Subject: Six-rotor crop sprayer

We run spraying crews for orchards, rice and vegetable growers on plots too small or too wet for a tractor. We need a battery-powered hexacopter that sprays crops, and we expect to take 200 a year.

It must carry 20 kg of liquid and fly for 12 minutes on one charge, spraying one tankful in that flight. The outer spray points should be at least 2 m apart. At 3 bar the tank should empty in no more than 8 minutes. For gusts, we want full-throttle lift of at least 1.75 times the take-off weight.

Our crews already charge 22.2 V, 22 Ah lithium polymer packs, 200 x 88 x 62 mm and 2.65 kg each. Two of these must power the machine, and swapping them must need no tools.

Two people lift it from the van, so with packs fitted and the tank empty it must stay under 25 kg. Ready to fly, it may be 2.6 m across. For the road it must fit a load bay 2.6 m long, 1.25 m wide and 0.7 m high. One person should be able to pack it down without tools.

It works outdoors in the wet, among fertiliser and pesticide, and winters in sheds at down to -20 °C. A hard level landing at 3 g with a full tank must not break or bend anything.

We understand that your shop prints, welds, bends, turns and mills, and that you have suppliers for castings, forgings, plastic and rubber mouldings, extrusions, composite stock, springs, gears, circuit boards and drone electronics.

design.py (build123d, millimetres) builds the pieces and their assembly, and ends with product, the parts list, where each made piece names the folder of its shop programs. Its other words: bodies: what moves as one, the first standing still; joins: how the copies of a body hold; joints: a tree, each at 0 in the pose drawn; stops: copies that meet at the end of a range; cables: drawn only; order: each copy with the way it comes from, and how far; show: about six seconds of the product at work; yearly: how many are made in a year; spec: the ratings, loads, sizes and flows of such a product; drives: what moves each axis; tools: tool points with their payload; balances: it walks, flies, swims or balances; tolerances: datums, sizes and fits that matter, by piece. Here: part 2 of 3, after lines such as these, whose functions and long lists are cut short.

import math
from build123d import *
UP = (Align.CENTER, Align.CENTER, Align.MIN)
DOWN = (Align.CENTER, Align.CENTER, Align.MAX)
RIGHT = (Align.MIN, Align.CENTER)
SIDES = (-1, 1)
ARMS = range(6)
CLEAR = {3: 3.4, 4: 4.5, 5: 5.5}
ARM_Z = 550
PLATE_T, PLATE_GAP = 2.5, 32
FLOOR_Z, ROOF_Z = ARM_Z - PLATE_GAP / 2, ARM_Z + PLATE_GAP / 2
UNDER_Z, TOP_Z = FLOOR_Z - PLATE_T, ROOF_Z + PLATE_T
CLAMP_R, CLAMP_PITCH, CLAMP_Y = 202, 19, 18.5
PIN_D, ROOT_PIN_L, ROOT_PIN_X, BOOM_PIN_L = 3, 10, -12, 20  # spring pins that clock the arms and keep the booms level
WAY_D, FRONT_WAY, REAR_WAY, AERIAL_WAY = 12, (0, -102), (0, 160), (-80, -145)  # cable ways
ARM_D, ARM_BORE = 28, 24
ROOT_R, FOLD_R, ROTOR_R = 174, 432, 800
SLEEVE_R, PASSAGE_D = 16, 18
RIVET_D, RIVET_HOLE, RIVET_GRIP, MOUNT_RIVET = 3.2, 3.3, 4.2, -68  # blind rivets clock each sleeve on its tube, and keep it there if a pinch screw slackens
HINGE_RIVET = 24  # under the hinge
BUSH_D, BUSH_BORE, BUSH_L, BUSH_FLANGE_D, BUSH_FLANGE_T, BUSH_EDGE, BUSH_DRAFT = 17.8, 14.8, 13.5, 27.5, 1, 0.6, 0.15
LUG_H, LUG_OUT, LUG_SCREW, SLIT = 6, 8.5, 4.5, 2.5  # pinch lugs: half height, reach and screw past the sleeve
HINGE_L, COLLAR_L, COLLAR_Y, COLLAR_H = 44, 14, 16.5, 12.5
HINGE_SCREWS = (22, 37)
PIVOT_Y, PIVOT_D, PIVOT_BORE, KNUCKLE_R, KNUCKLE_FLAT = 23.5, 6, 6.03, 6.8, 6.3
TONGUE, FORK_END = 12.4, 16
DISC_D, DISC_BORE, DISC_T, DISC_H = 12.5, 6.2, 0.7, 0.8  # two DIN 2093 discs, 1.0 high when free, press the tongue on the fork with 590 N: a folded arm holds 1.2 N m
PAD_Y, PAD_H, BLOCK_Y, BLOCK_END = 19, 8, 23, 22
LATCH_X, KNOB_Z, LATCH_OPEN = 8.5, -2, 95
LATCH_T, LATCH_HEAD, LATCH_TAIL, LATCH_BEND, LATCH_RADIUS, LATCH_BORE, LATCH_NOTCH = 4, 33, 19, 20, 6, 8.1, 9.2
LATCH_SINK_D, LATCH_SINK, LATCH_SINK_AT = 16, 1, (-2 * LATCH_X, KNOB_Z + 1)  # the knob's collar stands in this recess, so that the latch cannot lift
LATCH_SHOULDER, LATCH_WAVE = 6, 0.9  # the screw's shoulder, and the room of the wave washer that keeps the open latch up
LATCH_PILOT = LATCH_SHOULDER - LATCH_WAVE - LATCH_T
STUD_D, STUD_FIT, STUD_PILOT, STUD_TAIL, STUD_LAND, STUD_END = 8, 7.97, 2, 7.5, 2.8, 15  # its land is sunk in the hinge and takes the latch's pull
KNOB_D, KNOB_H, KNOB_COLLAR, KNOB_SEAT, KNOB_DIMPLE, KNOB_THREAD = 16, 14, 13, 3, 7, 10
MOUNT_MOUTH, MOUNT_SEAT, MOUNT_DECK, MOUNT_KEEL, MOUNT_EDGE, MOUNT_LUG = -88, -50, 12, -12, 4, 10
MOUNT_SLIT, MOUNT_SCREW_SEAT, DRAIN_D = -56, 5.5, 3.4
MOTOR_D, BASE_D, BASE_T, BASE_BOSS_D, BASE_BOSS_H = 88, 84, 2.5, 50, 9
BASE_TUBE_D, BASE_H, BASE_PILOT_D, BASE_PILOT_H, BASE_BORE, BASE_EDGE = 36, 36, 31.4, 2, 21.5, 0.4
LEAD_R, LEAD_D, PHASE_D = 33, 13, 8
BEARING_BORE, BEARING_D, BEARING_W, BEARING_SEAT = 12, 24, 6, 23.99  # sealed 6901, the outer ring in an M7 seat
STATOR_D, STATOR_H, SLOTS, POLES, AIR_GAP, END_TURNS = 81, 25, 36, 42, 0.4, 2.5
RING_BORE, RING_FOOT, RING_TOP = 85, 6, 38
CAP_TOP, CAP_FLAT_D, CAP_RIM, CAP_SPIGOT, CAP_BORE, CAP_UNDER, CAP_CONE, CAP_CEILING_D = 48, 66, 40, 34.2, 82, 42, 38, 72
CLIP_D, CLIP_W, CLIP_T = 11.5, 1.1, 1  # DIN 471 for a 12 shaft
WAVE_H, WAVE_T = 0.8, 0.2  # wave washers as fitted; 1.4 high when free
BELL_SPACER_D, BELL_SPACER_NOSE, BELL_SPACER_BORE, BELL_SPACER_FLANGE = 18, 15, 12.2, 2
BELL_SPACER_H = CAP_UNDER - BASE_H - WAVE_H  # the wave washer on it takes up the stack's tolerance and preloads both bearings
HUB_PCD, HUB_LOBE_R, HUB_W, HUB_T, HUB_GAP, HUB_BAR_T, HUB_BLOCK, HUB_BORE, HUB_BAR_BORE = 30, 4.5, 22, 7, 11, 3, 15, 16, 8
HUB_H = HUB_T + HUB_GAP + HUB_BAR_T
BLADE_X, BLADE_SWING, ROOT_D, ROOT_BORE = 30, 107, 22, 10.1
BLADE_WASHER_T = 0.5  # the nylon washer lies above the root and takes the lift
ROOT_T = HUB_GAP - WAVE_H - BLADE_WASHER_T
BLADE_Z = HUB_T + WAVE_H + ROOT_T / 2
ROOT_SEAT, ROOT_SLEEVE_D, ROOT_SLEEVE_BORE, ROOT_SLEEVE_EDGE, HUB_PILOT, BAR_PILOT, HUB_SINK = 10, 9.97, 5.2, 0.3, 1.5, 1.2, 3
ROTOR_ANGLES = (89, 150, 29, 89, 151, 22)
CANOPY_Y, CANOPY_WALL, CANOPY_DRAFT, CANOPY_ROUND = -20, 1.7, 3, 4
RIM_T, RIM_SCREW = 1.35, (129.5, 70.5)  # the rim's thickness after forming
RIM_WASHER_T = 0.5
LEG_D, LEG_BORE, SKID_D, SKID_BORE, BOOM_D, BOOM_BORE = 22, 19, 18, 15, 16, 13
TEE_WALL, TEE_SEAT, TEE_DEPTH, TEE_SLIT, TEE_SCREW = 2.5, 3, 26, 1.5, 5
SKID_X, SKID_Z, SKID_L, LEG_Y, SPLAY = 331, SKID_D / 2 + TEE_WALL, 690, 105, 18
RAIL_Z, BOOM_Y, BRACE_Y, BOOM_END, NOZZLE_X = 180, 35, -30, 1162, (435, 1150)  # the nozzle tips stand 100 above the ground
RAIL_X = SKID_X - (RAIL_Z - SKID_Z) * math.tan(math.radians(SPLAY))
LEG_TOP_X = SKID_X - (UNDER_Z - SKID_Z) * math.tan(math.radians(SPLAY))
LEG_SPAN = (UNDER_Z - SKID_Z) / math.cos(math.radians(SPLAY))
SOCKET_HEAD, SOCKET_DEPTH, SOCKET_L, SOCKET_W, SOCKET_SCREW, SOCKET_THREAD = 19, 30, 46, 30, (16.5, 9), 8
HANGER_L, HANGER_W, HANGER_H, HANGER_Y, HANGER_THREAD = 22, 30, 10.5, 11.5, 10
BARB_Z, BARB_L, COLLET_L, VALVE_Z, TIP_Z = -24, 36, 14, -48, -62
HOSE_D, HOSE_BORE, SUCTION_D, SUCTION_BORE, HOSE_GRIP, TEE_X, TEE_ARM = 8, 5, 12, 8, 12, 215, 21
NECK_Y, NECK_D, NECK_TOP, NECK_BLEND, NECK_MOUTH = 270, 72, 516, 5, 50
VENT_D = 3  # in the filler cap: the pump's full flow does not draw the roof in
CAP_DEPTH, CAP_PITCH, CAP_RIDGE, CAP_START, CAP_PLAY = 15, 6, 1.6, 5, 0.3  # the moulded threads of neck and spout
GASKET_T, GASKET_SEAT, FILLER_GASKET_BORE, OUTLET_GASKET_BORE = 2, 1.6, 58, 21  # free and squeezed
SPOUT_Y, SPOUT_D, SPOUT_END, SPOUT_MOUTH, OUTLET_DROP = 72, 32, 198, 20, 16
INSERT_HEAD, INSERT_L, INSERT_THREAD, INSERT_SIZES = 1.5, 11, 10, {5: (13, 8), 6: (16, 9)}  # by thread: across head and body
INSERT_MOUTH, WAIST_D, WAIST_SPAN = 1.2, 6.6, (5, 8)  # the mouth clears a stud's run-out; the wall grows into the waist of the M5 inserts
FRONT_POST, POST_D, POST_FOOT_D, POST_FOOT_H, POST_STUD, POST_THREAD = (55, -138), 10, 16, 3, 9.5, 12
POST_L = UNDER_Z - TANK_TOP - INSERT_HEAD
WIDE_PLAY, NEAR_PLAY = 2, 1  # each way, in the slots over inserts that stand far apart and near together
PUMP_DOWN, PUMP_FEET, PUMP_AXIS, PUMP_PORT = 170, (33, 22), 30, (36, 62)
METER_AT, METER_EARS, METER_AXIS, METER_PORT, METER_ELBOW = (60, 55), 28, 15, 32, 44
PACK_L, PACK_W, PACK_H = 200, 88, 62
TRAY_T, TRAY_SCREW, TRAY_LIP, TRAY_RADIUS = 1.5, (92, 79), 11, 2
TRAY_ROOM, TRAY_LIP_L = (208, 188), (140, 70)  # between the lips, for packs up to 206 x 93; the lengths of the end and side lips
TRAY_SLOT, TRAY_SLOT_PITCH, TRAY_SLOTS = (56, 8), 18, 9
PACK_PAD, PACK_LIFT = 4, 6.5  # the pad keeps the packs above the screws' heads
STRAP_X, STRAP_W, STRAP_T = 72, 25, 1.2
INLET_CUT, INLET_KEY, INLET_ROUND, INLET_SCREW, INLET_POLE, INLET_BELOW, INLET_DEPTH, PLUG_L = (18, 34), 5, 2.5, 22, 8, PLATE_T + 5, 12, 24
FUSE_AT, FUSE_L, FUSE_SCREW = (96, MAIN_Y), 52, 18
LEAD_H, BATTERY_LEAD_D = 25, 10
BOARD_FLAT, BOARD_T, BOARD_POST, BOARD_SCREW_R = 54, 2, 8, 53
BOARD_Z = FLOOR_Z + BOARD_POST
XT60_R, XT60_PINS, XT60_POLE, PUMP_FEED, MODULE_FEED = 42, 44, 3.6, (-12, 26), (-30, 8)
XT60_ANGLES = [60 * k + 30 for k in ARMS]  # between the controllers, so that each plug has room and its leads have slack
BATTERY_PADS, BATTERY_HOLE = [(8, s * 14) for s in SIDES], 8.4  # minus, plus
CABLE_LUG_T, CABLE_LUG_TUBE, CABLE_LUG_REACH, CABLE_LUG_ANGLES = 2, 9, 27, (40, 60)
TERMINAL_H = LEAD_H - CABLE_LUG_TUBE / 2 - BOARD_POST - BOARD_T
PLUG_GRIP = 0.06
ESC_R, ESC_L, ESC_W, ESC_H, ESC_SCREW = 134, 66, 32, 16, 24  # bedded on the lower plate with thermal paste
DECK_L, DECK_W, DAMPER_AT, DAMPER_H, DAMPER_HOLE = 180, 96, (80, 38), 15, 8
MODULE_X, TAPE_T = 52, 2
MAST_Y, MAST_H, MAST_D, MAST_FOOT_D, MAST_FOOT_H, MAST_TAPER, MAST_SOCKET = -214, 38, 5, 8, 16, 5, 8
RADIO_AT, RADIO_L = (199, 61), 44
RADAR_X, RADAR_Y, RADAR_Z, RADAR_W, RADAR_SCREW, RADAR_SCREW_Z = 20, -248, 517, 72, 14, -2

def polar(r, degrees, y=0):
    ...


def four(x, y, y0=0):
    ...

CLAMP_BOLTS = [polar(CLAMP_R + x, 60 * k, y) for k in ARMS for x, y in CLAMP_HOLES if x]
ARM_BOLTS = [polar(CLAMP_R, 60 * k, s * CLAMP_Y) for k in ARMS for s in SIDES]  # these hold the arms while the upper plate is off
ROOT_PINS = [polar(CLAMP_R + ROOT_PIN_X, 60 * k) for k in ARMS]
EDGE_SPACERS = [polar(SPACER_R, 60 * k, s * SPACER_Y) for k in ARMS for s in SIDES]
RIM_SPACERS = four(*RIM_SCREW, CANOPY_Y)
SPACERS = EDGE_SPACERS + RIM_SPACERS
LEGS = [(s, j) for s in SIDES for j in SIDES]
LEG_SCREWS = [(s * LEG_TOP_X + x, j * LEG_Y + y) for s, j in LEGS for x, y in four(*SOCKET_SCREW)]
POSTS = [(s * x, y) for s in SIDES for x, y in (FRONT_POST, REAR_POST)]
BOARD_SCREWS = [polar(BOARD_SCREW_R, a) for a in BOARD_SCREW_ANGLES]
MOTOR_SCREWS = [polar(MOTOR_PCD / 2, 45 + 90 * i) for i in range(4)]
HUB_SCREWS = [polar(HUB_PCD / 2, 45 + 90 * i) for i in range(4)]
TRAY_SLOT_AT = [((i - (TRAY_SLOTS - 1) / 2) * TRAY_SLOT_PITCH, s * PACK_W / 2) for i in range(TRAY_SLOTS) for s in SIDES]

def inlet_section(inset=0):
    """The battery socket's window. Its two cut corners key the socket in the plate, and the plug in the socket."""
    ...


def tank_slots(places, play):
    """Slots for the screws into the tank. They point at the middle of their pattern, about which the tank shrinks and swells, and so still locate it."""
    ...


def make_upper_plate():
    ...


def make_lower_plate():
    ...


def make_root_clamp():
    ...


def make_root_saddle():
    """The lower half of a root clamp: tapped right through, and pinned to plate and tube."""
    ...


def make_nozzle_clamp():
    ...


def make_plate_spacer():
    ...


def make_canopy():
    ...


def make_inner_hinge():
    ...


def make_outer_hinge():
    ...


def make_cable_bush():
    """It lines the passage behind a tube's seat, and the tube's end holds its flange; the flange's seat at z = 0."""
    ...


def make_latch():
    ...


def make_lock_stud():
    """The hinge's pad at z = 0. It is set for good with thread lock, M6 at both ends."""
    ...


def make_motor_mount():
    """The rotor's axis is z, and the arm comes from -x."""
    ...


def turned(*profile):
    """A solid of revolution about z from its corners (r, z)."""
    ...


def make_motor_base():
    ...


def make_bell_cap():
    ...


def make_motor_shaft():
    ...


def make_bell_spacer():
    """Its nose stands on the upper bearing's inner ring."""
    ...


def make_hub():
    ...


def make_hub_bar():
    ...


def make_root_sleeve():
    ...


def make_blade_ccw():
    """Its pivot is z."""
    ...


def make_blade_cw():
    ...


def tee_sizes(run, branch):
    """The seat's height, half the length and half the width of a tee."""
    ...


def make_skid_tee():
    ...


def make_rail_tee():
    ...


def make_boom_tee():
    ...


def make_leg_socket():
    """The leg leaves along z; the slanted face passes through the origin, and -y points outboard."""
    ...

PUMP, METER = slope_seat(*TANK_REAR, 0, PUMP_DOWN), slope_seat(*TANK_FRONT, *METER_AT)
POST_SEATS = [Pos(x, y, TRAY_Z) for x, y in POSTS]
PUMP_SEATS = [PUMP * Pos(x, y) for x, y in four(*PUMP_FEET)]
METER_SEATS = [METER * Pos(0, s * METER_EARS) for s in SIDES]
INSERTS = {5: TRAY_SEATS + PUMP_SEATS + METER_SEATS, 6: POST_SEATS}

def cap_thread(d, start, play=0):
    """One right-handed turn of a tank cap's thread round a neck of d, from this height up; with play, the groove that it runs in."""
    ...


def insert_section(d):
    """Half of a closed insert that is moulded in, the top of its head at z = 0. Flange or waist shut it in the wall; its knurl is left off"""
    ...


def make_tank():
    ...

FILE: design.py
def make_tank_post():
    """Its foot at z = 0, the M6 stud below; a tommy bar tightens it."""
    with BuildPart() as post:
        add(turned((0, -POST_STUD), (2.3, -POST_STUD), (3, 0.7 - POST_STUD), (3, 0), (POST_FOOT_D / 2, 0), (POST_FOOT_D / 2, POST_FOOT_H), (POST_D / 2, 2 * POST_FOOT_H), (POST_D / 2, POST_L), (0, POST_L)))
        with Locations((0, 0, POST_L)):
            Hole(5 / 2, POST_THREAD + 4)
        with Locations(Location((0, 0, POST_L / 2), (90, 0, 0))):
            Hole(CLEAR[3] / 2)
    return post.part


def tray_floor():
    """It reaches to where the four lips begin to bend."""
    length, width = (room - 2 * TRAY_RADIUS for room in TRAY_ROOM)
    with BuildSketch() as floor:
        RectangleRounded(length, 2 * PACK_W, 6)
        Rectangle(TRAY_LIP_L[1], width)
        with Locations(*TRAY_SLOT_AT):
            SlotOverall(*TRAY_SLOT, rotation=90, mode=Mode.SUBTRACT)
        add(tank_slots(four(*TRAY_SCREW), WIDE_PLAY), mode=Mode.SUBTRACT)
    return floor.sketch


def make_battery_tray():
    with BuildPart() as tray:
        extrude(tray_floor(), amount=TRAY_T, dir=(0, 0, 1))
        for plane, room, length in zip((Plane.XZ, Plane.YZ), TRAY_ROOM, TRAY_LIP_L):
            with BuildSketch(plane):
                with Locations((room / 2 - TRAY_RADIUS, TRAY_T + TRAY_RADIUS)):
                    Circle(TRAY_RADIUS + TRAY_T)
                    Circle(TRAY_RADIUS, mode=Mode.SUBTRACT)
                    Rectangle(TRAY_LIP, TRAY_LIP, align=(Align.MIN, Align.MAX), mode=Mode.INTERSECT)
                with Locations((room / 2, TRAY_LIP)):
                    Rectangle(TRAY_T, TRAY_LIP - TRAY_T - TRAY_RADIUS, align=(Align.MIN, Align.MAX))
                mirror(about=Plane.YZ)
            extrude(amount=length / 2, both=True)
    return tray.part


def make_distribution_board():
    with BuildPart() as board:
        with BuildSketch():
            RegularPolygon(BOARD_FLAT, 6, major_radius=False)
            with Locations(*BOARD_SCREWS):
                Circle(3.2 / 2, mode=Mode.SUBTRACT)
            with Locations(*BATTERY_PADS):
                Circle(BATTERY_HOLE / 2, mode=Mode.SUBTRACT)
            with Locations(*[polar(XT60_PINS, a, s * XT60_POLE) for a in XT60_ANGLES for s in SIDES]):
                Circle(2.7 / 2, mode=Mode.SUBTRACT)
        extrude(amount=BOARD_T)
    return board.part


# ---------------------------------------------------------------- bought: standard parts
def head_screw(d, length, button):
    """ISO 7380 (button) or ISO 4762: the seat at z = 0, the shank below."""
    wide, high, key = {3: (5.7, 1.65, 2), 4: (7.6, 2.2, 2.5), 5: (9.5, 2.75, 3), 8: (14, 4.4, 5)}[d] if button else {3: (5.5, 3, 2.5), 4: (7, 4, 3)}[d]
    head = [(wide / 2, 0.15 * high), (0.45 * wide, 0.4 * high), (0.22 * wide, high)] if button else [(wide / 2, 0.9 * high), (0.45 * wide, high)]
    with BuildPart() as screw:
        add(turned((0, -length), (0.38 * d, -length), (d / 2, 0.12 * d - length), (d / 2, 0), (wide / 2, 0), *head, (0, high)))
        with BuildSketch(Plane.XY.offset(high)):
            RegularPolygon(key / 2, 6, major_radius=False)
        extrude(amount=-0.55 * high, mode=Mode.SUBTRACT)
    return screw.part


def make_cap_screw(d=3, length=12):
    return head_screw(d, length, False)


def make_button_screw(d=3, length=10):
    return head_screw(d, length, True)


def make_lock_nut(d=3):
    flats, metal, high = {3: (5.5, 2.4, 4), 5: (8, 4.7, 6.2)}[d]  # ISO 7040
    with BuildPart() as nut:
        with BuildSketch():
            RegularPolygon(flats / 2, 6, major_radius=False)
        extrude(amount=metal)
        with Locations((0, 0, metal)):
            Cone(0.47 * flats, 0.4 * flats, high - metal, align=UP)
        Hole(d / 2)
    return nut.part


def make_ring(outside=12, bore=6.4, high=1.6):
    """A washer, a bearing's ring or a length of tube, standing on z = 0."""
    with BuildPart() as ring:
        Cylinder(outside / 2, high, align=UP)
        Hole(bore / 2)
    return ring.part


def ball_track(play=0):
    with BuildPart() as track:
        with Locations((0, 0, BEARING_W / 2)):
            Torus((BEARING_D + BEARING_BORE) / 4, 1.6 + play)
    return track.part


def make_bearing_outer_ring():
    """Its balls and seals are drawn in one with it"""
    with BuildPart() as ring:
        add(make_ring(BEARING_D, 16.4, BEARING_W))
        add(ball_track())
    return ring.part


def make_bearing_inner_ring():
    with BuildPart() as ring:
        add(make_ring(15.8, BEARING_BORE, BEARING_W))
        add(ball_track(0.03), mode=Mode.SUBTRACT)
    return ring.part


def make_tube(outside, bore, length, holes):
    """A carbon tube along z, drilled in a jig. Each hole: its size, its height, and the degrees round from x of the wall that it pierces."""
    with BuildPart() as tube:
        add(make_ring(outside, bore, length))
        for d, z, turn in holes:
            with Locations(Pos(0, 0, z) * Rot(0, 0, turn) * Rot(0, 90, 0)):
                Cylinder(d / 2, outside, align=UP, mode=Mode.SUBTRACT)
    return tube.part


def make_blind_rivet():
    """As set, the seat of its head at z = 0. Body and broken mandrel are drawn as one"""
    r, back = RIVET_D / 2, -RIVET_GRIP
    return turned((0, back - 4.4), (0.8 * r, back - 4.4), (1.1 * r, back - 3.2), (1.45 * r, back - 1.2), (1.3 * r, back - 0.3), (r, back), (r, 0), (3.3, 0), (3.3, 0.4), (2.1, 1), (1, 1.2), (1, 0.4), (0, 0.4))


def make_spring_pin(length=ROOT_PIN_L):
    """As pressed in: one end at z = 0, the pin below."""
    with BuildPart() as pin:
        Cylinder(PIN_D / 2, length, align=DOWN)
        chamfer(pin.edges().filter_by(GeomType.CIRCLE), 0.6, 0.3)
        Cylinder(PIN_D / 2 - 0.6, length, align=DOWN, mode=Mode.SUBTRACT)
        with Locations((0, -PIN_D / 2, 0)):
            Box(0.36, PIN_D, length, align=DOWN, mode=Mode.SUBTRACT)
    return pin.part


def make_disc_spring():
    """As fitted, its rim on z = 0."""
    return turned((DISC_D / 2, 0), (DISC_D / 2, DISC_T), (DISC_BORE / 2, DISC_H), (DISC_BORE / 2, DISC_H - DISC_T))


def make_wave_washer(outside=18, bore=12.2):
    """Three waves, as fitted."""
    def crest(r):
        return Edge.make_spline([(*polar(r, a), (WAVE_H - WAVE_T) / 2 * (1 + math.cos(math.radians(3 * a)))) for a in range(0, 360, 10)], periodic=True)
    with BuildPart() as washer:
        extrude(Face.make_surface_from_curves(crest(bore / 2), crest(outside / 2)), amount=WAVE_T, dir=(0, 0, 1))
    return washer.part


def make_lock_knob():
    """A thumb nut, its seat at z = 0. Its knurl and its nylon insert are left off"""
    with BuildPart() as knob:
        with Locations((0, 0, KNOB_SEAT)):
            Cylinder(KNOB_D / 2, KNOB_H - KNOB_SEAT, align=UP)
        chamfer(knob.edges().filter_by(GeomType.CIRCLE), 1)
        Cylinder(KNOB_COLLAR / 2, KNOB_SEAT, align=UP)
        with Locations((0, 0, KNOB_H)):
            CounterBoreHole(6 / 2, KNOB_DIMPLE / 2, KNOB_H - KNOB_THREAD)
    return knob.part


def make_shoulder_screw(d=PIVOT_D, length=2 * COLLAR_H, thread=5, tail=9.5, head=10, high=4.5, key=3):
    """The shoulder's end at z = 0, the thread below."""
    with BuildPart() as screw:
        add(turned((0, -tail), (thread / 2 - 0.5, -tail), (thread / 2, 0.5 - tail), (thread / 2, 0), (d / 2 - 0.2, 0), (d / 2, 0.2), (d / 2, length), (head / 2, length),
                   (head / 2, length + high - 0.4), (head / 2 - 0.4, length + high), (0, length + high)))
        with BuildSketch(Plane.XY.offset(length + high)):
            RegularPolygon(key / 2, 6, major_radius=False)
        extrude(amount=-0.55 * high, mode=Mode.SUBTRACT)
    return screw.part


EXTERNAL_CIRCLIP_T = 1  # ring thickness
EXTERNAL_CIRCLIP_LUG = 3.3  # height of the lugs, across the ring
EXTERNAL_CIRCLIP_B = 1.8  # ring's width opposite the gap
EXTERNAL_CIRCLIP_HOLE = 1.7  # plier holes
EXTERNAL_CIRCLIP_WIDE = 3.4  # width of a lug, along the ring
EXTERNAL_CIRCLIP_GROOVE = 11.5  # groove diameter
EXTERNAL_CIRCLIP_GAP = 3.3  # gap between the lugs, fitted


def make_external_circlip_ring():
    inner = EXTERNAL_CIRCLIP_GROOVE / 2  # it sits on the groove's floor
    across = EXTERNAL_CIRCLIP_GAP / 2 + EXTERNAL_CIRCLIP_WIDE / 2  # from the middle to a plier hole
    with BuildPart() as ring:
        with BuildSketch() as flat:
            with Locations((0, 0.2 * EXTERNAL_CIRCLIP_B)):
                Circle(inner + 0.8 * EXTERNAL_CIRCLIP_B)  # off centre: the ring thins towards its lugs
            with Locations((-across, -0.6 * inner), (across, -0.6 * inner)):
                Rectangle(EXTERNAL_CIRCLIP_WIDE, inner + EXTERNAL_CIRCLIP_LUG, align=(Align.CENTER, Align.MAX))
            Circle(inner + EXTERNAL_CIRCLIP_LUG, mode=Mode.INTERSECT)
            Circle(inner, mode=Mode.SUBTRACT)
            Rectangle(EXTERNAL_CIRCLIP_GAP, inner + 2 * EXTERNAL_CIRCLIP_LUG, align=(Align.CENTER, Align.MAX), mode=Mode.SUBTRACT)
            fillet(flat.vertices(), 0.15 * EXTERNAL_CIRCLIP_B)
            down = math.sqrt((inner + EXTERNAL_CIRCLIP_LUG - EXTERNAL_CIRCLIP_HOLE) ** 2 - across**2)
            with Locations((-across, -down), (across, -down)):
                Circle(EXTERNAL_CIRCLIP_HOLE / 2, mode=Mode.SUBTRACT)  # for the pliers
        extrude(amount=EXTERNAL_CIRCLIP_T)
    return ring.part


HEXAGON_STANDOFF_M = 3  # thread, major diameter
HEXAGON_STANDOFF_L = 8  # length
HEXAGON_STANDOFF_AF = 5.5  # width across flats
HEXAGON_STANDOFF_DEPTH = 4.0  # thread depth from each end; half of L where it runs right through


def make_hexagon_standoff_standoff():
    up = (Align.CENTER, Align.CENTER, Align.MIN)
    with BuildPart() as standoff:
        Cylinder(0.59 * HEXAGON_STANDOFF_AF, HEXAGON_STANDOFF_L, align=up)
        chamfer(standoff.edges().filter_by(GeomType.CIRCLE), 0.08 * HEXAGON_STANDOFF_AF)  # turned ends, which cut the hexagon's corners
        with BuildSketch():
            RegularPolygon(HEXAGON_STANDOFF_AF / 2, 6, major_radius=False, rotation=30)
        extrude(amount=HEXAGON_STANDOFF_L, mode=Mode.INTERSECT)
        with Locations((0, 0, 0), (0, 0, HEXAGON_STANDOFF_L - HEXAGON_STANDOFF_DEPTH)):
            Cylinder(HEXAGON_STANDOFF_M / 2, HEXAGON_STANDOFF_DEPTH, align=up, mode=Mode.SUBTRACT)  # threads, at their major diameter
    return standoff.part


def make_deck_damper():
    """A hollow ball with a neck and a barb at each end; it stands on the upper plate at z = 0."""
    r, middle = DAMPER_HOLE / 2, DAMPER_H / 2
    end = [(r + 2, 0), (r, 0), (r, -PLATE_T), (r + 0.7, -PLATE_T), (r - 0.7, -PLATE_T - 2.5), (r - 1.5, -PLATE_T - 2.5), (r - 1.5, 1.5), (r + 0.8, 1.5)]
    with BuildPart() as ball:
        with BuildSketch(Plane.XZ):
            with BuildLine():
                Polyline(*end)
                Polyline(*[(x, DAMPER_H - z) for x, z in end])
                for (x, z), belly in ((end[0], r + 4), (end[-1], r + 2.8)):
                    ThreePointArc((x, z), (belly, middle), (x, DAMPER_H - z))
            make_face()
        revolve(axis=Axis.Z)
    return ball.part


def make_grommet(hole=WAY_D, panel=PLATE_T, barb=2.5):
    """Its flange lies on the panel at z = 0, and its barb snaps behind."""
    r = hole / 2
    return turned((r - 1.5, 1.5), (r + 1.5, 1.5), (r + 2, 1), (r + 2, 0), (r, 0), (r, -panel), (r + 0.6, -panel), (r - 0.7, -panel - barb), (r - 1.5, -panel - barb))


def make_lead_clamp():
    with BuildPart() as clamp:
        Box(8, BATTERY_LEAD_D + 6, LEAD_H + 6.5, align=UP)
        fillet(clamp.edges().filter_by(Axis.X).group_by(Axis.Z)[-1], 5)
        with Locations(Location((0, 0, LEAD_H), (0, 90, 0))):
            Hole(BATTERY_LEAD_D / 2)
        Cylinder(3 / 2, 8, align=UP, mode=Mode.SUBTRACT)
    return clamp.part


def make_battery_terminal():
    """It is soldered on the board's top at z = 0, and in the pad's hole; a spanner holds it while the lug is tightened."""
    with BuildPart() as terminal:
        with BuildSketch():
            RegularPolygon(14 / 2, 6, major_radius=False)
        extrude(amount=TERMINAL_H)
        Cylinder(BATTERY_HOLE / 2 - 0.1, BOARD_T + 1, align=DOWN)
        with Locations((0, 0, TERMINAL_H)):
            Hole(8 / 2, TERMINAL_H - 2)
    return terminal.part


def make_cable_lug():
    """The palm lies on z = 0, and the lead leaves along x."""
    palm, barrel, r = 14, 13, CABLE_LUG_TUBE / 2
    with BuildPart() as lug:
        with BuildSketch():
            Circle(palm / 2)
            Rectangle(CABLE_LUG_REACH - barrel + 2, r, align=RIGHT)
            Rectangle(palm / 2, palm, align=RIGHT)
            Circle(BATTERY_HOLE / 2, mode=Mode.SUBTRACT)
        extrude(amount=CABLE_LUG_T)
        with BuildSketch(Plane.YZ.offset(CABLE_LUG_REACH)):
            with Locations((0, r + 0.1)):
                Circle(r)
        extrude(amount=-barrel)
    return lug.part


def make_tank_insert(d=5):
    """The knurl that keeps it from turning is left off"""
    return turned(*insert_section(d)[:-1], (d / 2 + 0.7, 0), (d / 2, -INSERT_MOUTH), (d / 2, -INSERT_THREAD), (0, -INSERT_THREAD))


def make_tube_plug(outside=SKID_D, bore=SKID_BORE):
    """Three ribs, drawn as the tube squeezes them."""
    core, crest = bore / 2 - 1.2, (bore + PLUG_GRIP) / 2
    ribs = [corner for z in (-10, -7, -4) for corner in ((core, z), (crest, z + 1), (crest, z + 2), (core, z + 2))]
    return turned((0, -10), *ribs, (core, 0), (outside / 2, 0), (outside / 2, 1), (outside / 2 - 1.5, 2.5), (0, 2.5))


# ---------------------------------------------------------------- bought: motor and electronics
def stator_core():
    with BuildPart() as core:
        with BuildSketch(Plane.XY.offset(BASE_BOSS_H)):
            Circle(STATOR_D / 2)
            Circle(STATOR_D / 2 - 1.5, mode=Mode.SUBTRACT)
            with PolarLocations(STATOR_D / 2, SLOTS, 180 / SLOTS):
                Rectangle(6, 1.6, mode=Mode.SUBTRACT)
            with PolarLocations(STATOR_D / 2 - 8, SLOTS):
                Rectangle(14, 2.6)
            Circle(STATOR_D / 2 - 14)
            Circle(BASE_TUBE_D / 2 + 0.02, mode=Mode.SUBTRACT)
        extrude(amount=STATOR_H)
    return core.part


def make_stator():
    return stator_core()


def make_winding():
    with BuildPart() as winding:
        with Locations((0, 0, BASE_BOSS_H - END_TURNS)):
            add(make_ring(STATOR_D - 4, STATOR_D - 27, STATOR_H + 2 * END_TURNS))
        add(stator_core(), mode=Mode.SUBTRACT)
    return winding.part


def make_magnet_ring():
    with BuildPart() as ring:
        with Locations((0, 0, RING_FOOT)):
            add(make_ring(MOTOR_D, RING_BORE, RING_TOP - RING_FOOT))
        with Locations((0, 0, BASE_BOSS_H)), PolarLocations(STATOR_D / 2 + AIR_GAP + 1, POLES):
            Box(2, 5, STATOR_H, align=UP)
    return ring.part


def case(length, width, high, r=3):
    with BuildPart() as box:
        with BuildSketch():
            RectangleRounded(length, width, r)
        extrude(amount=high)
        chamfer(box.edges().group_by(Axis.Z)[-1], 1)
    return box.part


def make_speed_controller():
    with BuildPart() as unit:
        add(case(ESC_L, ESC_W, ESC_H))
        with Locations((0, 0, ESC_H)), GridLocations(1, 4.5, 1, 6):
            Box(ESC_L, 2, 3, align=DOWN, mode=Mode.SUBTRACT)
        with Locations(*[(s * ESC_SCREW, 0) for s in SIDES]):
            Cylinder(3 / 2, 9, align=UP, mode=Mode.SUBTRACT)
    return unit.part


def make_module(length=50, width=72, high=20):
    """A cased unit on its pad of foam tape, with a bay of sockets in each end."""
    with BuildPart() as unit:
        Box(length - 8, width - 8, TAPE_T, align=UP)
        with Locations((0, 0, TAPE_T)):
            add(case(length, width, high))
        with Locations(*[(0, s * width / 2, TAPE_T + high / 2) for s in SIDES]):
            Box(length - 12, 2, high - 6, mode=Mode.SUBTRACT)
    return unit.part


def make_controller_socket():  # XT60
    """On the board's top at z = 0, its mouth toward +x."""
    with BuildPart() as socket:
        Box(18, 15.5, 8.2, align=(Align.MIN, Align.CENTER, Align.MIN))
        with Locations((18, 0, 4.1)):
            Box(14, 13.5, 6.2, mode=Mode.SUBTRACT)
    return socket.part


def make_controller_plug():  # XT60
    with BuildPart() as plug:
        with Locations((18, 0, 4.1)):
            Box(14, 13.5 + PLUG_GRIP, 6.2 + PLUG_GRIP)
            Box(10, 15.5, 8.2, align=(Align.MIN, Align.CENTER, Align.CENTER))
    return plug.part


def make_main_fuse():
    """The plus lead is bolted inside at both ends, under a sealed lid."""
    with BuildPart() as holder:
        add(case(FUSE_L, 22, LEAD_H + 6))
        with Locations(*[(s * FUSE_SCREW, 0) for s in SIDES]):
            Cylinder(3 / 2, 8, align=UP, mode=Mode.SUBTRACT)
    return holder.part


def make_battery_socket():
    """Its flange lies on the lower plate at z = 0, and its mouth looks down through the window."""
    with BuildPart() as socket:
        with BuildSketch():
            SlotOverall(2 * INLET_SCREW + 10, INLET_CUT[0] + 4, rotation=90)
        extrude(amount=8)
        with BuildSketch(Plane.XY.offset(-INLET_BELOW)):
            add(inlet_section(0.3))
        extrude(amount=INLET_BELOW + LEAD_H + 6, dir=(0, 0, 1))
        with BuildSketch(Plane.XY.offset(-INLET_BELOW)):
            add(inlet_section(2))
        extrude(amount=INLET_DEPTH, dir=(0, 0, 1), mode=Mode.SUBTRACT)
        with Locations(*[(0, s * INLET_SCREW) for s in SIDES]):
            Hole(3 / 2)
    return socket.part


def make_battery_plug():
    with BuildPart() as plug:
        with BuildSketch(Plane.XY.offset(-INLET_BELOW)):
            add(inlet_section(2 - PLUG_GRIP / 2))
        extrude(amount=INLET_DEPTH, dir=(0, 0, 1))
        with BuildSketch(Plane.XY.offset(-INLET_BELOW)):
            add(inlet_section())
        extrude(amount=PLUG_L, dir=(0, 0, -1))
    return plug.part


def make_battery():
    with BuildPart() as pack:
        Box(PACK_L, PACK_W, PACK_H, align=UP)
        fillet(pack.edges().filter_by(Axis.X), 4)
    return pack.part


def make_battery_pad():
    with BuildPart() as pad:
        Box(PACK_L, TRAY_LIP_L[0], PACK_PAD, align=UP)
    return pad.part


def make_battery_strap():
    high = TRAY_T + PACK_PAD + PACK_H
    with BuildPart() as strap:
        with BuildSketch(Plane.YZ):
            with Locations((0, high / 2)):
                RectangleRounded(2 * (PACK_W + STRAP_T), high + 2 * STRAP_T, STRAP_T)
                Rectangle(2 * PACK_W, high, mode=Mode.SUBTRACT)
        extrude(amount=STRAP_W / 2, both=True)
    return strap.part


def make_gps_antenna():
    with BuildPart() as disc:
        Cylinder(50 / 2, 14, align=UP)
        fillet(disc.edges().group_by(Axis.Z)[-1], 4)
        fillet(disc.edges().group_by(Axis.Z)[0], 2)
        with Locations((0, 0, 14)):
            Cylinder(32 / 2, 0.6, align=DOWN, mode=Mode.SUBTRACT)
        Cylinder(MAST_D / 2 + 0.05, MAST_SOCKET, align=UP, mode=Mode.SUBTRACT)
    return disc.part


def make_radio():
    with BuildPart() as radio:
        Box(RADIO_L - 14, 18, TAPE_T, align=UP)
        with Locations((0, 0, TAPE_T)):
            add(case(RADIO_L, 36, 10, 2))
        with Locations((0, 0, TAPE_T + 10)), GridLocations(1, 5, 1, 6):
            Box(RADIO_L - 10, 2, 0.8, align=DOWN, mode=Mode.SUBTRACT)
    return radio.part


def make_radio_aerial():
    """It leaves the radio along x, and hangs from its knuckle."""
    reach = 27
    with BuildPart() as aerial:
        with BuildSketch(Plane.YZ):
            Circle(4.5)
        extrude(amount=reach)
        with Locations((reach, 0, 0)):
            add(turned((0, 6), (4, 6), (6, 3), (6, -45), (3, -132), (2, -135), (0, -135)))
    return aerial.part


def make_radar():
    """The middle of its back at the origin."""
    with BuildPart() as radar:
        with BuildSketch(Plane.XY.offset(-7)):
            with Locations((0, -RADAR_W / 2)):
                RectangleRounded(RADAR_W, RADAR_W, 8)
        extrude(amount=11)
        with BuildSketch(Plane.XY.offset(4)):
            with Locations((0, -RADAR_W / 2 + 3)):
                RectangleRounded(RADAR_W - 14, RADAR_W - 8, 7)
        extrude(amount=8, taper=20)
        fillet(radar.edges().group_by(Axis.Z)[-1], 2)
        with Locations(Plane.ZX), Locations(*[(RADAR_SCREW_Z, s * RADAR_SCREW) for s in SIDES]):
            Hole(3 / 2, 10)
    return radar.part


# ---------------------------------------------------------------- bought: the liquid's way
def port(start, end, outside, hose=None, bore=HOSE_BORE):
    """A spout from start to end, and the room in it: the passage, and a push-in seat for the hose."""
    way = Vector(end) - Vector(start)
    metal = Solid.make_cylinder(outside / 2, way.length, Plane(start, z_dir=way))
    room = Solid.make_cylinder(bore / 2, way.length, Plane(start, z_dir=way))
    return metal, room.fuse(Solid.make_cylinder(hose / 2, HOSE_GRIP, Plane(end, z_dir=-way))) if hose else room


def nozzle_body(ways):
    """The boom's axis is x; ways: the sides on which it has a hose port."""
    ports = [port((0, 0, BARB_Z), (s * BARB_L, 0, BARB_Z), 10) for s in ways] + [port((0, 0, BARB_Z + 3), (0, 0, TIP_Z), 16)]
    with BuildPart() as body:
        with Locations((0, 0, -HANGER_H)):
            Box(HANGER_L, HANGER_W, 6, align=DOWN)
            Cylinder(16 / 2, 14, align=DOWN)
            with Locations(*[(0, s * HANGER_Y) for s in SIDES]):
                Cylinder(3.3, HANGER_THREAD, align=DOWN)
        add([metal for metal, _ in ports])
        with Locations(Location((0, 0, VALVE_Z), (0, -90, 0))):  # the anti-drip valve and its knob
            add(turned((0, 0), (7, 0), (7, 14), (11, 15), (11, 30), (8, 34), (0, 34)))
        add([room for _, room in ports], mode=Mode.SUBTRACT)
        with Locations(*[(0, s * HANGER_Y, -HANGER_H) for s in SIDES]):
            Hole(3 / 2, HANGER_THREAD)
    return body.part


def make_through_nozzle():
    return nozzle_body(SIDES)


def make_end_nozzle():
    return nozzle_body((-1,))

def make_nozzle_cap():
    with BuildPart() as cap:
        add(turned((0.6, -18), (4, -18), (5, -12), (10, -12), (12, -9), (12, 0), (HOSE_BORE / 2, 0), (HOSE_BORE / 2, -15), (0.6, -16.5)))
        with Locations((0, 0, -18), (0, 0, -17.9)):  # the slit that spreads the fan
            Box(10, 1.4, 1, mode=Mode.SUBTRACT)
    return cap.part


def make_hose_nut():
    with BuildPart() as nut:
        with BuildSketch():
            RegularPolygon(12 / 2, 6, major_radius=False)
        extrude(amount=COLLET_L - 4)
        Cylinder(11 / 2, COLLET_L, align=UP)
        with Locations((0, 0, COLLET_L)):
            CounterBoreHole(HOSE_BORE / 2, HOSE_D / 2, HOSE_GRIP)
    return nut.part


def make_hose_tee():
    ports = [port((0, 0, 0), end, 14, HOSE_D) for end in ((TEE_ARM, 0, 0), (-TEE_ARM, 0, 0), (0, 0, TEE_ARM))]
    with BuildPart() as fitting:
        add([metal for metal, _ in ports])
        add([room for _, room in ports], mode=Mode.SUBTRACT)
    return fitting.part


def screw_cap(d, top=5):
    """A cap for a neck of d, screwed down on its gasket; the neck's end at z = 0."""
    r = d / 2 + CAP_PLAY
    with BuildPart() as cap:
        add(turned((0, GASKET_SEAT), (r, GASKET_SEAT), (r, -CAP_DEPTH), (r + 5, -CAP_DEPTH), (r + 5, top - 2), (r + 3, top), (0, top)))
        for turn in (1, 2):
            add(cap_thread(d, -CAP_START - turn * CAP_PITCH, CAP_PLAY), mode=Mode.SUBTRACT)
    return cap.part


def make_filler_cap():
    with BuildPart() as cap:
        add(screw_cap(NECK_D))
        Hole(VENT_D / 2)  # the vent; its valve lets air in and no liquid out
        with Locations((0, 0, -CAP_DEPTH)), PolarLocations(NECK_D / 2 + 9.5, 12):
            Cylinder(5.5, 30, align=UP, mode=Mode.SUBTRACT)
    return cap.part


def make_filler_strainer():
    """A basket that hangs by its rim in the neck's mouth. Its mesh is drawn as slots"""
    r, deep = NECK_MOUTH / 2 - 1, 60
    with BuildPart() as basket:
        add(turned((0, -deep), (r - 3, -deep), (r, 0), (r + 4, 0), (r + 4, 1.2), (r - 1, 1.2), (r - 4, 1 - deep), (0, 1 - deep)))
        with Locations((0, 0, -deep / 2)), PolarLocations(r - 2, 24):
            Box(8, 1, deep - 12, mode=Mode.SUBTRACT)
    return basket.part


def make_outlet_cap():
    """Its seat on the spout at z = 0, with an elbow toward +x."""
    ports = [port((0, 0, 0), (0, 0, -OUTLET_DROP - 4), 18, bore=SUCTION_BORE + 1), port((0, 0, -OUTLET_DROP), (30, 0, -OUTLET_DROP), 17, SUCTION_D, SUCTION_BORE)]
    with BuildPart() as cap:
        with Locations(Rot(180, 0, 0)):
            add(screw_cap(SPOUT_D))
        Cylinder(18 / 2, OUTLET_DROP + 10, align=DOWN)
        add(ports[1][0])
        add([room for _, room in ports], mode=Mode.SUBTRACT)
    return cap.part


def make_pump():
    """Its feet on z = 0 and its shaft along y; suction and delivery ports in the head."""
    x, y = PUMP_PORT
    ports = [port((0, y, PUMP_AXIS), (x, y, PUMP_AXIS), 18, SUCTION_D, SUCTION_BORE), port((0, y, PUMP_AXIS), (-x, y, PUMP_AXIS), 15, HOSE_D)]
    with BuildPart() as pump:
        with BuildSketch():
            RectangleRounded(2 * PUMP_FEET[0] + 14, 2 * PUMP_FEET[1] + 14, 5)
            add(tank_slots(four(*PUMP_FEET), NEAR_PLAY), mode=Mode.SUBTRACT)
        extrude(amount=3)
        Box(26, 50, 10, align=UP)
        with Locations((0, 0, PUMP_AXIS)):
            Cylinder(50 / 2, 76, rotation=(90, 0, 0))
        with BuildSketch(Plane.XZ.offset(-38)):
            with Locations((0, PUMP_AXIS)):
                RectangleRounded(48, 48, 8)
        extrude(amount=-38)
        with Locations((0, y, PUMP_AXIS)):  # the relief valve, which leads back from delivery to suction
            Cylinder(18 / 2, 36, align=UP)
        add([metal for metal, _ in ports])
        add([room for _, room in ports], mode=Mode.SUBTRACT)
        with Locations(Location((0, 0, PUMP_AXIS), (-90, 0, 0))):
            add(pump_rotor(0.05), mode=Mode.SUBTRACT)
    return pump.part


def pump_rotor(play=0):
    return turned((0, -38 - play), (4 + play, -38 - play), (4 + play, -22 - play), (15 + 10 * play, -22 - play), (15 + 10 * play, 22 + play), (4 + play, 22 + play),
                  (4 + play, 50 + play), (0, 50 + play))


def make_pump_rotor():
    return pump_rotor()


def make_flow_meter():
    ports = [port((0, 0, METER_AXIS), (-METER_PORT, 0, METER_AXIS), 14, HOSE_D), port((0, 0, METER_AXIS), (METER_PORT, 0, METER_AXIS), 10)]
    with BuildPart() as meter:
        Cylinder(40 / 2, 28, align=UP)
        fillet(meter.edges().group_by(Axis.Z)[-1], 4)
        with BuildSketch():
            SlotCenterToCenter(2 * METER_EARS, 14, rotation=90)
            add(tank_slots([(0, s * METER_EARS) for s in SIDES], NEAR_PLAY), mode=Mode.SUBTRACT)
        extrude(amount=3)
        add([metal for metal, _ in ports])
        add([room for _, room in ports], mode=Mode.SUBTRACT)
    return meter.part


def make_meter_elbow():
    corner = (METER_ELBOW, 0, METER_AXIS)
    ports = [port(corner, (METER_PORT, 0, METER_AXIS), 13), port(corner, (METER_ELBOW, TEE_ARM, METER_AXIS), 14, HOSE_D)]
    with BuildPart() as elbow:
        with Locations(corner):
            Box(17, 17, 17)
        fillet(elbow.edges(), 1.2)
        add([metal for metal, _ in ports])
        add([room for _, room in ports], mode=Mode.SUBTRACT)
        with Locations(corner):
            Box(*[HOSE_BORE + 1] * 3, mode=Mode.SUBTRACT)
    return elbow.part


def spot(place, x, y, z):
    return (place * Pos(x, y, z)).position


def hose(corners, d=HOSE_D, bore=HOSE_BORE, bend=25):
    with BuildPart() as length:
        with BuildLine() as way:
            FilletPolyline(*corners, radius=bend)
        with BuildSketch(Plane(corners[0], z_dir=Vector(corners[1]) - Vector(corners[0]))):
            Circle(d / 2)
            Circle(bore / 2, mode=Mode.SUBTRACT)
        sweep(path=way.wire())
    return length.part


HOSE_Z = RAIL_Z + BARB_Z
HOSE_END = BARB_L + COLLET_L - HOSE_GRIP


def make_suction_hose():
    end, z = spot(PUMP, PUMP_PORT[0] - HOSE_GRIP, PUMP_PORT[1], PUMP_AXIS), SPOUT_END - OUTLET_DROP
    return hose([(30 - HOSE_GRIP, SPOUT_Y, z), (75, SPOUT_Y, z), (75, end.Y, end.Z), end], SUCTION_D, SUCTION_BORE, 36)


def make_delivery_hose():
    start = spot(PUMP, HOSE_GRIP - PUMP_PORT[0], PUMP_PORT[1], PUMP_AXIS)
    return hose([start, (-70, start.Y, start.Z), (-70, 60, 192), spot(METER, METER_ELBOW, 125, METER_AXIS), spot(METER, METER_ELBOW, TEE_ARM - HOSE_GRIP, METER_AXIS)])


def make_feed_hose():
    return hose([spot(METER, HOSE_GRIP - METER_PORT, 0, METER_AXIS), spot(METER, -85, 0, METER_AXIS), (TEE_X, BOOM_Y, 250), (TEE_X, BOOM_Y, HOSE_Z + TEE_ARM - HOSE_GRIP)])


# ---------------------------------------------------------------- places
def aim(at, z, x=None):
    return Plane(at, x_dir=x, z_dir=z).location


FLIP = Rot(180, 0, 0)
ALONG_X = Rot(0, 90, 0)
ARM = [Pos(0, 0, ARM_Z) * Rot(0, 0, 60 * k) for k in ARMS]
HINGE = [a * Pos(FOLD_R, 0, 0) for a in ARM]
MOUNT = [a * Pos(ROTOR_R, 0, 0) for a in ARM]
MOTOR = [m * Pos(0, 0, MOUNT_DECK) for m in MOUNT]
ROTOR = [m * Rot(0, 0, ROTOR_ANGLES[k] - 60 * k) for k, m in enumerate(MOTOR)]
HUB = [r * Pos(0, 0, CAP_TOP) for r in ROTOR]
BLADE = [h * Rot(0, 0, turn) * Pos(BLADE_X, 0, 0) for h in HUB for turn in (0, 180)]
LATCH = [h * Pos(LATCH_X, -PAD_Y, 0) * Rot(90, 0, 0) for h in HINGE]
BUSH = [h * Pos(s * COLLAR_L, 0, 0) * Rot(0, -s * 90, 0) for s in SIDES for h in HINGE] + [m * Pos(MOUNT_SEAT - 2, 0, 0) * ALONG_X for m in MOUNT]
STUD = [h * Pos(-LATCH_X, -PAD_Y, KNOB_Z) * Rot(90, 0, 0) for h in HINGE]
KNOB = [p * Pos(0, 0, LATCH_T - LATCH_SINK) for p in STUD]
FOLD_SPRING = [h * Pos(0, PIVOT_Y, TONGUE / 2 + DISC_H) * turn for h in HINGE for turn in (FLIP, Rot())]
ARM_RIVET = [h * Pos(s * HINGE_RIVET, 0, -SLEEVE_R) * FLIP for s in SIDES for h in HINGE] + [m * Pos(MOUNT_RIVET, s * SLEEVE_R, 0) * Rot(-s * 90, 0, 0) for s in SIDES for m in MOUNT]
LEG_UP = {s: Vector(-s * math.sin(math.radians(SPLAY)), 0, math.cos(math.radians(SPLAY))) for s in SIDES}
SKID_TEE = [aim((s * SKID_X, j * LEG_Y, SKID_Z), LEG_UP[s], (0, -s, 0)) for s, j in LEGS]
RAIL_TEE = [aim((s * RAIL_X, j * LEG_Y, RAIL_Z), (0, -j, 0), LEG_UP[s] * -s * j) for s, j in LEGS]
BOOM_TEE = [aim((s * RAIL_X, y, RAIL_Z), (s * way, 0, 0), (0, s * way, 0)) for s in SIDES for y, way in ((BOOM_Y, 1), (BRACE_Y, -1))]
LEG_SOCKET = [aim((s * LEG_TOP_X, j * LEG_Y, UNDER_Z), -LEG_UP[s], (0, -s, 0)) for s, j in LEGS]
TEES = [(p, SKID_D, LEG_D) for p in SKID_TEE] + [(p, LEG_D, BOOM_D) for p in RAIL_TEE] + [(p, BOOM_D, BOOM_D) for p in BOOM_TEE]
RING_SCREW = [p * Pos(0, tee_sizes(run, branch)[2] + LUG_SCREW, LUG_H) for p, run, branch in TEES]
MOUTHS = [(p, branch, tee_sizes(run, branch)[0] + TEE_DEPTH) for p, run, branch in TEES] + [(p, LEG_D, SOCKET_HEAD + SOCKET_DEPTH) for p in LEG_SOCKET]
MOUTH_SCREW = [p * Pos(LUG_H, -d / 2 - TEE_WALL - LUG_SCREW, z - TEE_SCREW) * ALONG_X for p, d, z in MOUTHS]
NOZZLE = [Pos(s * x, BOOM_Y, RAIL_Z) * Rot(0, 0, 180 * (s * x == -NOZZLE_X[1])) for x in NOZZLE_X for s in SIDES]
NOZZLE_PORTS = [(0, -1), (0, 1), (1, -1), (1, 1), (2, -1), (3, -1)]
RADIO = Rot(0, 0, 210) * Pos(*RADIO_AT, TOP_Z)
RADAR = Pos(RADAR_X, RADAR_Y, RADAR_Z)
BOARD_PLUG = [Pos(0, 0, BOARD_Z + BOARD_T) * Rot(0, 0, a) * Pos(XT60_R, 0, 0) for a in XT60_ANGLES]
CABLE_LUG = [Pos(x, y, BOARD_Z + BOARD_T + TERMINAL_H) * Rot(0, 0, a) for a, (x, y) in zip(CABLE_LUG_ANGLES, BATTERY_PADS)]
BOOM_PIN = [p * Pos(0, 0, -BOOM_D / 2 - TEE_WALL) * FLIP for p in BOOM_TEE]
INNER_L, OUTER_L = FOLD_R - COLLAR_L - BUSH_FLANGE_T - ROOT_R, ROTOR_R + MOUNT_SEAT - 2 - FOLD_R - COLLAR_L - 2 * BUSH_FLANGE_T
LEG_L = LEG_SPAN - SOCKET_HEAD - tee_sizes(SKID_D, LEG_D)[0]
RAIL_L = 2 * (LEG_Y - tee_sizes(LEG_D, BOOM_D)[0])
BRACE_L = 2 * (RAIL_X - tee_sizes(BOOM_D, BOOM_D)[0])
BOOM_L = BOOM_END - RAIL_X - tee_sizes(BOOM_D, BOOM_D)[0]
BOOM_HOSES = {"Left hose": (HOSE_END - NOZZLE_X[0], TEE_X - TEE_ARM + HOSE_GRIP), "Right hose": (TEE_X + TEE_ARM - HOSE_GRIP, NOZZLE_X[0] - HOSE_END),
              "Boom hose": (NOZZLE_X[0] + HOSE_END, NOZZLE_X[1] - HOSE_END)}

if __name__ == "__main__":
    root_clamp, root_saddle, nozzle_clamp, spacer, post = make_root_clamp(), make_root_saddle(), make_nozzle_clamp(), make_plate_spacer(), make_tank_post()
    insert, post_insert, rivet, root_pin, boom_pin = make_tank_insert(5), make_tank_insert(6), make_blind_rivet(), make_spring_pin(ROOT_PIN_L), make_spring_pin(BOOM_PIN_L)
    stud, fold_spring, root_sleeve, terminal, cable_lug = make_lock_stud(), make_disc_spring(), make_root_sleeve(), make_battery_terminal(), make_cable_lug()
    inner_hinge, outer_hinge, latch, knob, mount = make_inner_hinge(), make_outer_hinge(), make_latch(), make_lock_knob(), make_motor_mount()
    base, bell, shaft, bell_spacer, hub, hub_bar = make_motor_base(), make_bell_cap(), make_motor_shaft(), make_bell_spacer(), make_hub(), make_hub_bar()
    stator, winding, magnets, circlip, ccw, cw = make_stator(), make_winding(), make_magnet_ring(), make_external_circlip_ring(), make_blade_ccw(), make_blade_cw()
    skid_tee, rail_tee, boom_tee, leg_socket, skid_plug = make_skid_tee(), make_rail_tee(), make_boom_tee(), make_leg_socket(), make_tube_plug()
    rivet_depth = HINGE_RIVET - COLLAR_L - BUSH_FLANGE_T
    inner_tube = make_tube(ARM_D, ARM_BORE, INNER_L, [(RIVET_HOLE, z, 0) for z in (CLAMP_R + ROOT_PIN_X - ROOT_R, INNER_L - rivet_depth)])
    outer_tube = make_tube(ARM_D, ARM_BORE, OUTER_L, [(RIVET_HOLE, rivet_depth, 0), *[(RIVET_HOLE, ROTOR_R + MOUNT_RIVET - FOLD_R - COLLAR_L - BUSH_FLANGE_T, s * 90) for s in SIDES]])
    leg, skid = make_ring(LEG_D, LEG_BORE, LEG_L), make_ring(SKID_D, SKID_BORE, SKID_L)
    rail = make_tube(BOOM_D, BOOM_BORE, RAIL_L, [(PIN_D, RAIL_L / 2 + y, turn) for y in (BOOM_Y, BRACE_Y) for turn in (0, 180)])
    brace, boom = make_ring(BOOM_D, BOOM_BORE, BRACE_L), make_ring(BOOM_D, BOOM_BORE, BOOM_L)
    outer_race, inner_race = make_bearing_outer_ring(), make_bearing_inner_ring()
    blade_washer, rim_washer, bush = make_ring(20, 10.2, BLADE_WASHER_T), make_ring(7, 3.2, RIM_WASHER_T), make_cable_bush()
    wave_washer, bearing_washer = make_wave_washer(16, 10.2), make_wave_washer(BELL_SPACER_D, BELL_SPACER_BORE)
    latch_washer = make_ring(15, 8.4, 0.5)  # its waves are drawn flat
    pivot, latch_screw = make_shoulder_screw(), make_shoulder_screw(STUD_D, LATCH_SHOULDER, 6, 8, 13, 3, 4)
    m3x12, m3x25, m3x30, m4x25 = (make_cap_screw(*size) for size in ((3, 12), (3, 25), (3, 30), (4, 25)))
    m3x5, m3x6, m3x10, m4x10, m5x10, m5x12, m5x25, m8x10 = (make_button_screw(*size) for size in ((3, 5), (3, 6), (3, 10), (4, 10), (5, 10), (5, 12), (5, 25), (8, 10)))
    m3_nut, m5_nut, standoff, grommet = make_lock_nut(3), make_lock_nut(5), make_hexagon_standoff_standoff(), make_grommet()
    damper, motor_grommet = make_deck_damper(), make_grommet(LEAD_D, BASE_T, 1.8)
    controller, xt60_socket, xt60_plug = make_speed_controller(), make_controller_socket(), make_controller_plug()
    pack, strap, pack_socket, pack_plug = make_battery(), make_battery_strap(), make_battery_socket(), make_battery_plug()
    through_nozzle, end_nozzle, nozzle_cap, hose_nut = make_through_nozzle(), make_end_nozzle(), make_nozzle_cap(), make_hose_nut()
    left_hose, right_hose, boom_hose = (make_ring(HOSE_D, HOSE_BORE, b - a) for a, b in BOOM_HOSES.values())

    assembly = Compound(children=[
        Pos(0, 0, UNDER_Z) * make_lower_plate(),  # Lower plate-1
        Pos(0, 0, ROOF_Z) * make_upper_plate(),  # Upper plate-1
        *[Pos(x, y, FLOOR_Z) * spacer for x, y in SPACERS],  # Plate spacer
        *[Pos(x, y, UNDER_Z) * FLIP * m3x10 for x, y in SPACERS],  # Lower plate screw
        *[Pos(x, y, TOP_Z) * m3x10 for x, y in EDGE_SPACERS],  # Upper plate screw
        *[a * Pos(CLAMP_R, 0, 0) * FLIP * root_saddle for a in ARM],  # Root saddle
        *[Pos(x, y, UNDER_Z) * FLIP * m3x10 for x, y in CLAMP_BOLTS],  # Saddle screw
        *[Pos(x, y, UNDER_Z) * FLIP * root_pin for x, y in ROOT_PINS],  # Root pin
        *[a * Pos(CLAMP_R, 0, 0) * root_clamp for a in ARM],  # Root clamp
        *[Pos(x, y, ROOF_Z) * m3x25 for x, y in ARM_BOLTS],  # Arm bolt
        *[Pos(x, y, TOP_Z) * m3x25 for x, y in CLAMP_BOLTS],  # Clamp bolt
        Pos(0, CANOPY_Y, TOP_Z) * make_canopy(),  # Canopy-1
        *[Pos(x, y, TOP_Z + RIM_T) * rim_washer for x, y in RIM_SPACERS],  # Canopy washer
        *[Pos(x, y, TOP_Z + RIM_T + RIM_WASHER_T) * m3x10 for x, y in RIM_SPACERS],  # Canopy screw

        *[a * Pos(ROOT_R, 0, 0) * ALONG_X * inner_tube for a in ARM],  # Inner arm tube
        *[h * inner_hinge for h in HINGE],  # Inner hinge
        *[h * outer_hinge for h in HINGE],  # Outer hinge
        *[h * Pos(s * x, SLEEVE_R + LUG_SCREW, LUG_H) * m3x12 for s in SIDES for h in HINGE for x in HINGE_SCREWS],  # Hinge screw
        *[h * Pos(0, PIVOT_Y, -COLLAR_H) * pivot for h in HINGE],  # Hinge pivot
        *[h * Pos(0, PIVOT_Y, -COLLAR_H) * FLIP * m5_nut for h in HINGE],  # Pivot nut
        *[p * fold_spring for p in FOLD_SPRING],  # Fold spring
        *[p * latch for p in LATCH],  # Latch
        *[p * Pos(0, 0, LATCH_T) * latch_washer for p in LATCH],  # Latch washer
        *[p * Pos(0, 0, -LATCH_PILOT) * latch_screw for p in LATCH],  # Latch screw
        *[p * stud for p in STUD],  # Lock stud
        *[p * knob for p in KNOB],  # Lock knob
        *[p * bush for p in BUSH],  # Cable bush
        *[h * Pos(COLLAR_L + BUSH_FLANGE_T, 0, 0) * ALONG_X * outer_tube for h in HINGE],  # Outer arm tube
        *[m * mount for m in MOUNT],  # Motor mount
        *[p * rivet for p in ARM_RIVET],  # Arm rivet
        *[m * Pos(MOUNT_MOUTH + MOUNT_LUG / 2, -LUG_H, -SLEEVE_R - LUG_SCREW) * Rot(90, 0, 0) * m3x12 for m in MOUNT],  # Mount screw
        *[m * Pos(x, y, MOUNT_KEEL + MOUNT_SCREW_SEAT) * FLIP * m4x25 for m in MOUNT for x, y in MOTOR_SCREWS],  # Motor screw

        *[m * base for m in MOTOR],  # Motor base
        *[m * Pos(-LEAD_R, 0, 0) * FLIP * motor_grommet for m in MOTOR],  # Motor grommet
        *[m * stator for m in MOTOR],  # Stator
        *[m * winding for m in MOTOR],  # Stator winding
        *[m * Pos(0, 0, z) * outer_race for m in MOTOR for z in (0, BASE_H - BEARING_W)],  # Bearing outer ring
        *[m * Pos(0, 0, z) * inner_race for m in MOTOR for z in (0, BASE_H - BEARING_W)],  # Bearing inner ring
        *[r * magnets for r in ROTOR],  # Magnet ring
        *[r * bell for r in ROTOR],  # Bell cap
        *[r * shaft for r in ROTOR],  # Motor shaft
        *[r * Pos(0, 0, BASE_H) * bell_spacer for r in ROTOR],  # Bell spacer
        *[r * Pos(0, 0, BASE_H + BELL_SPACER_H) * bearing_washer for r in ROTOR],  # Bearing washer
        *[r * Pos(0, 0, -CLIP_T) * circlip for r in ROTOR],  # Shaft circlip
        *[h * hub for h in HUB],  # Propeller hub
        *[h * Pos(0, 0, HUB_T + HUB_GAP) * hub_bar for h in HUB],  # Hub bar
        *[h * Pos(x, y, HUB_H) * m3x25 for h in HUB for x, y in HUB_SCREWS],  # Hub screw
        *[b * Pos(0, 0, BLADE_Z) * ccw for n, b in enumerate(BLADE) if n // 2 % 2 == 0],  # Propeller blade CCW
        *[b * Pos(0, 0, BLADE_Z) * cw for n, b in enumerate(BLADE) if n // 2 % 2 == 1],  # Propeller blade CW
        *[b * Pos(0, 0, BLADE_Z + ROOT_T / 2) * blade_washer for b in BLADE],  # Root washer
        *[b * Pos(0, 0, HUB_T) * wave_washer for b in BLADE],  # Wave washer
        *[b * Pos(0, 0, HUB_T - HUB_PILOT) * root_sleeve for b in BLADE],  # Root sleeve
        *[b * Pos(0, 0, HUB_SINK) * FLIP * m5x25 for b in BLADE],  # Root screw
        *[b * Pos(0, 0, HUB_H) * m5_nut for b in BLADE],  # Root nut

        *[p * leg_socket for p in LEG_SOCKET],  # Leg socket
        *[Pos(x, y, FLOOR_Z) * m4x10 for x, y in LEG_SCREWS],  # Leg screw
        *[p * Pos(0, 0, SOCKET_HEAD) * leg for p in LEG_SOCKET],  # Leg
        *[p * skid_tee for p in SKID_TEE],  # Skid tee
        *[p * rail_tee for p in RAIL_TEE],  # Rail tee
        *[p * boom_tee for p in BOOM_TEE],  # Boom tee
        *[p * boom_pin for p in BOOM_PIN],  # Boom pin
        *[p * m3x12 for p in RING_SCREW],  # Ring screw
        *[p * m3x12 for p in MOUTH_SCREW],  # Socket screw
        *[aim((s * SKID_X, -SKID_L / 2, SKID_Z), (0, 1, 0)) * skid for s in SIDES],  # Skid
        *[aim((s * SKID_X, j * SKID_L / 2, SKID_Z), (0, j, 0)) * skid_plug for s, j in LEGS],  # Skid plug
        *[aim((s * RAIL_X, -RAIL_L / 2, RAIL_Z), (0, 1, 0), (1, 0, 0)) * rail for s in SIDES],  # Rail
        Pos(-BRACE_L / 2, BRACE_Y, RAIL_Z) * ALONG_X * brace,  # Cross brace-1
        *[aim((s * BOOM_END, BOOM_Y, RAIL_Z), (-s, 0, 0)) * boom for s in SIDES],  # Boom
        *[p * turn * nozzle_clamp for turn in (FLIP, Rot()) for p in NOZZLE],  # Nozzle clamp
        *[p * Pos(0, s * HANGER_Y, HANGER_H) * m3x30 for p in NOZZLE for s in SIDES],  # Nozzle screw
        *[p * through_nozzle for p in NOZZLE[:2]],  # Through nozzle
        *[p * end_nozzle for p in NOZZLE[2:]],  # End nozzle
        *[p * Pos(0, 0, TIP_Z) * nozzle_cap for p in NOZZLE],  # Nozzle cap
        *[NOZZLE[n] * Pos(s * BARB_L, 0, BARB_Z) * Rot(0, s * 90, 0) * hose_nut for n, s in NOZZLE_PORTS],  # Hose nut

        Pos() * make_tank(),  # Tank-1
        *[p * insert for p in INSERTS[5]],  # Tank insert
        *[p * post_insert for p in INSERTS[6]],  # Post insert
        *[p * post for p in POST_SEATS],  # Tank post
        *[Pos(x, y, FLOOR_Z) * m5x12 for x, y in POSTS],  # Post screw
        Pos(0, NECK_Y, NECK_TOP) * make_filler_cap(),  # Filler cap-1
        Pos(0, NECK_Y, NECK_TOP + GASKET_SEAT - GASKET_T) * make_ring(NECK_D, FILLER_GASKET_BORE, GASKET_T),  # Filler gasket-1
        Pos(0, NECK_Y, NECK_TOP) * make_filler_strainer(),  # Filler strainer-1
        Pos(0, SPOUT_Y, SPOUT_END) * make_outlet_cap(),  # Outlet cap-1
        Pos(0, SPOUT_Y, SPOUT_END - GASKET_SEAT) * make_ring(SPOUT_D, OUTLET_GASKET_BORE, GASKET_T),  # Outlet gasket-1
        PUMP * make_pump(),  # Pump-1
        PUMP * Pos(0, 0, PUMP_AXIS) * Rot(-90, 0, 0) * make_pump_rotor(),  # Pump rotor-1
        METER * make_flow_meter(),  # Flow meter-1
        METER * make_meter_elbow(),  # Meter elbow-1
        *[p * Pos(0, 0, 3) * m5x12 for p in PUMP_SEATS + METER_SEATS],  # Pump screw
        Pos() * make_suction_hose(),  # Suction hose-1
        Pos() * make_delivery_hose(),  # Delivery hose-1
        Pos() * make_feed_hose(),  # Feed hose-1
        Pos(TEE_X, BOOM_Y, HOSE_Z) * make_hose_tee(),  # Hose tee-1
        Pos(BOOM_HOSES["Left hose"][0], BOOM_Y, HOSE_Z) * ALONG_X * left_hose,  # Left hose-1
        Pos(BOOM_HOSES["Right hose"][0], BOOM_Y, HOSE_Z) * ALONG_X * right_hose,  # Right hose-1
